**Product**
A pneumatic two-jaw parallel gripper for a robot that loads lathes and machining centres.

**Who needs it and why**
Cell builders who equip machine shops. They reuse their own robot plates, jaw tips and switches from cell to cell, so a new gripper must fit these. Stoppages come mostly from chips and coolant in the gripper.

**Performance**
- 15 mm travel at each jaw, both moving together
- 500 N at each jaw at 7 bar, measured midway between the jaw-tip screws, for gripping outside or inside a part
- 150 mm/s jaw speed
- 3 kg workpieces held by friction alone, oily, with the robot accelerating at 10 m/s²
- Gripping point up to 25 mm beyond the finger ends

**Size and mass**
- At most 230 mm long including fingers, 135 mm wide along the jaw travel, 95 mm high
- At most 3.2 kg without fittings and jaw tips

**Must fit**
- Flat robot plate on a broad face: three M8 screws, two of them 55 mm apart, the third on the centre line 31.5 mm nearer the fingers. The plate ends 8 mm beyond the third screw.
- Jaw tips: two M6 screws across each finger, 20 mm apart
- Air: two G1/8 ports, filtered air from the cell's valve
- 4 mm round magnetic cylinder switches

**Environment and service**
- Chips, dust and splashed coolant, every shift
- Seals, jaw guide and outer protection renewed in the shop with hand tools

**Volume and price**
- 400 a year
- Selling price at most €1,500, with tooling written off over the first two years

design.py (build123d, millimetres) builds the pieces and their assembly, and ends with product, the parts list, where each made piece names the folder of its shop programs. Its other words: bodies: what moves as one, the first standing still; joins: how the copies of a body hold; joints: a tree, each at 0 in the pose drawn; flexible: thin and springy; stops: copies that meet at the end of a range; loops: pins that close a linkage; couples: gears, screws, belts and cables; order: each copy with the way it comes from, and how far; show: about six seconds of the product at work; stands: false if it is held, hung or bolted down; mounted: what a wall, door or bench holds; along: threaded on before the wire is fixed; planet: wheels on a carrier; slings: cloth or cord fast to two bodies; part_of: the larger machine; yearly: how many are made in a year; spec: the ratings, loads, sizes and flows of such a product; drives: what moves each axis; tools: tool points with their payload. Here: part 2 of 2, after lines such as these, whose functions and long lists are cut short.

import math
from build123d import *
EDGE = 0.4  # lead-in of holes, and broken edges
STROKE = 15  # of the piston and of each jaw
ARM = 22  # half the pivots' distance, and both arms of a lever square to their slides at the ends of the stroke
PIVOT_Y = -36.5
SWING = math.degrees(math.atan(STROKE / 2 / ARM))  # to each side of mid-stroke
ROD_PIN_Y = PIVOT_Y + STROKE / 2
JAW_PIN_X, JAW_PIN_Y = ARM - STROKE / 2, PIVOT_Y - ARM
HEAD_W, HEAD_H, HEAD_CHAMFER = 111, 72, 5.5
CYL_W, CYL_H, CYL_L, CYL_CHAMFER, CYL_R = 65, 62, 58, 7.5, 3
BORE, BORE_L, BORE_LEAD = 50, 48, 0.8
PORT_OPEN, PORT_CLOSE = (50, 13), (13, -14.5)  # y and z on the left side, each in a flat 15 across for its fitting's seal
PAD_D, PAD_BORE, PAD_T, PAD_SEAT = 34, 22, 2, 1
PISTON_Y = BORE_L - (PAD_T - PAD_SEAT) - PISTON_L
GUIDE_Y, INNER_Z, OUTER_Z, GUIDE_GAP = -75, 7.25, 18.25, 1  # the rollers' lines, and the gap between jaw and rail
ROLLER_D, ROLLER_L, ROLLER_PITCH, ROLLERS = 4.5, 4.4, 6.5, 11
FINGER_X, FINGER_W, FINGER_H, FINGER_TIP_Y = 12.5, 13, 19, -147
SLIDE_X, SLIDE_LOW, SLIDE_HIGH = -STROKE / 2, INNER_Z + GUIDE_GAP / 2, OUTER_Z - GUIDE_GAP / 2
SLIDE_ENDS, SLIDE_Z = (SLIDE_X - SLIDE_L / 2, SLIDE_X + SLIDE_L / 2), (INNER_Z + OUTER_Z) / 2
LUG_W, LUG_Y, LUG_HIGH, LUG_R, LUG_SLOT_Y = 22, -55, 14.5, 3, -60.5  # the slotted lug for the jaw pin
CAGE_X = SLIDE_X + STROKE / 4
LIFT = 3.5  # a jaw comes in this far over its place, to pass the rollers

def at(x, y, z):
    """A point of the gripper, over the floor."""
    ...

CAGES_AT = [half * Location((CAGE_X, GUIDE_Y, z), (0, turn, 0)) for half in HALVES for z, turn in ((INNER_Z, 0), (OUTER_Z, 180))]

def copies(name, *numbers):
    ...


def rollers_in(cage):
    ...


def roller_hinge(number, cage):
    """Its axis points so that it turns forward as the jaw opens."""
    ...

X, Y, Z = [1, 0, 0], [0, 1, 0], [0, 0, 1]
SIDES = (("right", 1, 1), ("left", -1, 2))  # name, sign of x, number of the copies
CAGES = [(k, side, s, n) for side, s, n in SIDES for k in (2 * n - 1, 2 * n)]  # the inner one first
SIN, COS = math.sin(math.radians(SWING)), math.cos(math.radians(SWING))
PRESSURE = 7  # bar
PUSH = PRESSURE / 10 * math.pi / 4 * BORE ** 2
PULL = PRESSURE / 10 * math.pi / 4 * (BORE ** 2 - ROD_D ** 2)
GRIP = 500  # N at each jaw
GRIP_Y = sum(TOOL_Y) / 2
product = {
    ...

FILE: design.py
    "bodies": {
        "frame": ["Head-1"],
        "piston": ["Piston-1", "Piston seal-1", "Wear band-1", "Magnet ring-1", *copies("Cushion pad", 1, 2), "Joint seal-1", "Piston screw-1", "Rod-1", "Rod pin-1", "E-clip-1"],
        **{f"{side} lever": [f"Lever-{n}", f"Jaw pin-{n}", *copies("Needle cup", 2 * n - 1, 2 * n), *copies("Needles", 2 * n - 1, 2 * n)] for side, s, n in SIDES},  # the needles roll, and lag behind their lever
        **{f"{side} jaw": [f"Jaw-{n}", *copies("Stop pin", 2 * n - 1, 2 * n)] for side, s, n in SIDES},
        **{f"cage {k}": [f"Roller cage-{k}"] for k, side, s, n in CAGES},
        **{f"roller {r}": [f"Roller-{r}"] for k, side, s, n in CAGES for r in rollers_in(k)},
    },
    "joins": [
        ["Rod bush-1", "Rod cover-1", "press"],
        ["Dowel-1", "Head-1", "press"],
        ["Label-1", "Cylinder-1", "glue"],
        ["Boot-1", "Head-1", "snap"],  # stretched on, with its two beads in the head's grooves
        *[[pad, "Piston-1", "glue"] for pad in copies("Cushion pad", 1, 2)],
        *[[cup, f"Lever-{n}", "press"] for side, s, n in SIDES for cup in copies("Needle cup", 2 * n - 1, 2 * n)],
        *[[f"Jaw pin-{n}", f"Lever-{n}", "press"] for side, s, n in SIDES],
        *[[pin, f"Jaw-{n}", "press"] for side, s, n in SIDES for pin in copies("Stop pin", 2 * n - 1, 2 * n)],
    ],
    "joints": [
        {"name": "piston", "type": "slide", "on": "frame", "moves": "piston", "at": at(0, PISTON_Y, 0), "axis": [0, -1, 0], "range": [0, STROKE]},
        *[{"name": f"{side} lever", "type": "hinge", "on": "frame", "moves": f"{side} lever", "at": at(s * ARM, PIVOT_Y, 0), "axis": [0, 0, s], "range": [0, 2 * SWING]} for side, s, n in SIDES],
        *[{"name": f"{side} jaw", "type": "slide", "on": "frame", "moves": f"{side} jaw", "at": at(s * CAGE_X, GUIDE_Y, s * SLIDE_Z), "axis": [s, 0, 0], "range": [0, STROKE]} for side, s, n in SIDES],
        *[{"name": f"cage {k}", "type": "slide", "on": "frame", "moves": f"cage {k}", "at": list(CAGES_AT[k - 1].position), "axis": [s, 0, 0], "range": [0, STROKE / 2]} for k, side, s, n in CAGES],
        *[roller_hinge(r, k) for k, side, s, n in CAGES for r in rollers_in(k)],
    ],
    "couples": [  # no planet gear: the rollers roll between rail and jaw, and take their cage half as far as the jaw
        *[{"follows": f"cage {k}", "drive": f"{side} jaw", "ratio": 0.5, "between": [f"Roller-{ROLLERS * k}", "Centre rail-1" if k % 2 else f"Rail-{n}"], "friction": True, "planet": True} for k, side, s, n in CAGES],
        *[{"follows": f"roller {r}", "drive": f"{side} jaw", "ratio": math.degrees(1 / ROLLER_D), "between": [f"Roller-{r}", f"Jaw-{n}"], "friction": True, "planet": True} for k, side, s, n in CAGES for r in rollers_in(k)],
    ],
    "loops": [
        *[{"between": [f"{side} lever", "piston"], "type": "slot", "at": at(0, ROD_PIN_Y, 0), "axis": Z, "along": [-s * COS, SIN, 0]} for side, s, n in SIDES],
        *[{"between": [f"{side} jaw", f"{side} lever"], "type": "slot", "at": at(s * JAW_PIN_X, JAW_PIN_Y, s * (SLIDE_LOW + LUG_HIGH) / 2), "axis": Z, "along": Y} for side, s, n in SIDES],
    ],
    "stops": [
        {"joint": "piston", "at": 0, "between": ["Cushion pad-2", "Cylinder-1"]},
        {"joint": "piston", "at": STROKE, "between": ["Cushion pad-1", "Rod cover-1"]},
    ],
    "slings": [["Boot-1", "right jaw", "left jaw"]],  # a bellows: its cuffs go with the fingers, its collar stays on the head, and it never comes taut
    "drives": [{"joint": "piston", "by": ["Cylinder-1", "Piston-1"], "rated": round(PULL), "peak": round(PUSH), "speed": 150}],  # closing and opening at 7 bar, before friction; the host's throttles set the speed
    "tools": [{"on": "Jaw-1", "at": at(FINGER_X, GRIP_Y, 0), "payload_kg": 3}],
    "order": [  # every screw goes in with medium threadlocker
        {"put": ["Head-1"]},
        {"put": ["Dowel-1"], "from": Y, "travel": 10},
        {"group": "cartridge", "steps": [
            {"put": ["Rod cover-1"]},
            {"put": ["Rod bush-1"], "from": [0, -1, 0], "travel": 15},  # on a stepped mandrel, which leaves its bore at 16 H7
            {"put": ["Rod seal-1", "Cover seal-1"], "from": Y, "travel": 10},
            {"group": "rod", "steps": [
                {"put": ["Rod-1"]},
                {"put": ["Rod pin-1"], "from": Z, "travel": 30},
                {"put": ["E-clip-1"], "from": [0, -1, 0], "travel": 15},
            ]},
            {"put": ["@rod"], "from": [0, -1, 0], "travel": 45},
            {"group": "piston", "steps": [
                {"put": ["Piston-1"]},
                {"put": ["Piston seal-1"], "from": Y, "travel": 15},
                {"put": ["Wear band-1"], "from": Y, "travel": 10},
                {"put": ["Magnet ring-1"], "from": [0, -1, 0], "travel": 10},
                {"put": ["Cushion pad-1", "Joint seal-1"], "from": [0, -1, 0], "travel": 10},
                {"put": ["Cushion pad-2"], "from": Y, "travel": 5},
            ]},
            {"put": ["@piston"], "from": Y, "travel": 10},
            {"put": ["Piston screw-1"], "from": Y, "travel": 30},  # 10 N m, with the rod held by its flats
        ]},
        {"put": ["@cartridge"], "from": Y, "travel": 45},
        {"put": ["Cylinder-1"], "from": Y, "travel": 55},
        {"put": copies("Cylinder screw", 1, 2, 3, 4), "from": Y, "travel": 70},  # 5 N m
        *[step for side, s, n in SIDES for step in (
            {"group": f"{side} lever", "steps": [
                {"put": [f"Lever-{n}"]},
                *[{"put": [f"Needle cup-{k}", f"Needles-{k}"], "from": [0, 0, way], "travel": 12} for k, way in ((2 * n - 1, s), (2 * n, -s))],
                {"put": [f"Jaw pin-{n}"], "from": [0, 0, s], "travel": 22},
            ]},
            {"put": [f"@{side} lever"], "path": [[s * 6.5 * COS, -6.5 * SIN, 0], [0, -70, 0]]},  # one arm holds it by its hub while the other pushes the pin in
            {"put": [f"Pivot pin-{n}"], "from": Z, "travel": 72},
        )],
        {"put": copies("Keeper screw", 1, 2), "from": Z, "travel": 15},
        {"put": copies("Keeper screw", 3, 4), "from": [0, 0, -1], "travel": 15},
        {"put": ["Centre rail-1"], "from": [0, -1, 0], "travel": 20},
        {"put": copies("Centre rail screw", 1, 2), "from": [0, -1, 0], "travel": 25},  # 3 N m
        *[step for side, s, n in SIDES for step in (  # with that jaw's side up, so that each piece lies in the groove of the one before
            {"put": [f"Roller cage-{2 * n - 1}", *copies("Roller", *rollers_in(2 * n - 1))], "path": [[0, 0, s * 8], [0, -80, 0]]},
            {"group": f"{side} jaw", "steps": [{"put": [f"Jaw-{n}"]}, {"put": copies("Stop pin", 2 * n - 1, 2 * n), "from": [0, 0, s], "travel": 14}]},
            {"put": [f"@{side} jaw"], "path": [[0, 0, s * LIFT], [0, -100, 0]]},
            {"put": [f"Roller cage-{2 * n}", *copies("Roller", *rollers_in(2 * n))], "path": [[0, 0, s * 5], [0, -80, 0]]},
            {"put": [f"Rail-{n}"], "path": [[0, 0, s * EDGE], [s * HEAD_W, 0, 0]]},
            {"put": copies("Rail screw", *range(4 * n - 3, 4 * n + 1)), "from": [0, -1, 0], "travel": 25},  # 3 N m; they stay slack until the play is set
            {"put": copies("Preload screw", *range(3 * n - 2, 3 * n + 1)), "from": [0, 0, s], "travel": 10},  # 0.1 N m, which leaves the jaw no play
        )],
        *[step for side, s, n in SIDES for step in (
            {"put": [f"Side cover-{n}"], "from": [s, 0, 0], "travel": 5},
            {"put": copies("Cover screw", 2 * n - 1, 2 * n), "from": [s, 0, 0], "travel": 10},
        )],
        {"put": ["Boot-1"], "from": [0, -1, 0], "travel": 105},
        {"put": ["Label-1"], "from": Z, "travel": 5},
    ],
    "show": [
        {"move": {"piston": STROKE}, "seconds": 1.2},
        {"move": {"piston": 0}, "seconds": 1.2},
        {"move": {"piston": STROKE}, "seconds": 0.8},
        {"move": {"piston": STROKE / 3}, "seconds": 0.8},
        {"move": {"piston": STROKE}, "seconds": 0.8},
        {"move": {"piston": 0}, "seconds": 1.2},
    ],
    "stands": False,
    "mounted": ["Head-1"],
    "part_of": "industrial robot",
    "spec": {
        "grams": 2800,
        "mates": [["Head-1", "M8"], ["Jaw-1", "M6"], ["Jaw-2", "M6"], ["Cylinder-1", "G1/8"]],
        "work": [{"drive": "piston", "by": "fluid", "out": f"{side} jaw", "travel": STROKE, "newtons": GRIP, "rated": round(PULL / 2)} for side, s, n in SIDES],  # the jaws share the pull
        "loads": [
            {"in": "Cylinder-1", "bar": PRESSURE},
            *[{"on": f"Jaw-{n}", "newtons": GRIP, "way": [s, 0, 0], "at": at(s * FINGER_X, GRIP_Y, 0)} for side, s, n in SIDES],
        ],
        "flows": [  # from the rear port into the 1 mm gap that a pad leaves behind the piston, and from the front port into the room before it
            {"of": "air", "bar": PRESSURE, "in": at(2 - CYL_W / 2, *PORT_OPEN), "out": at(0, BORE_L - 0.5, (PAD_D + BORE) / 4), "bore": 1},
            {"of": "air", "bar": PRESSURE, "in": at(2 - CYL_W / 2, *PORT_CLOSE), "out": at(0, PISTON_Y - STROKE / 2, (PAD_D + BORE) / 4), "bore": 1},
        ],
    },
}
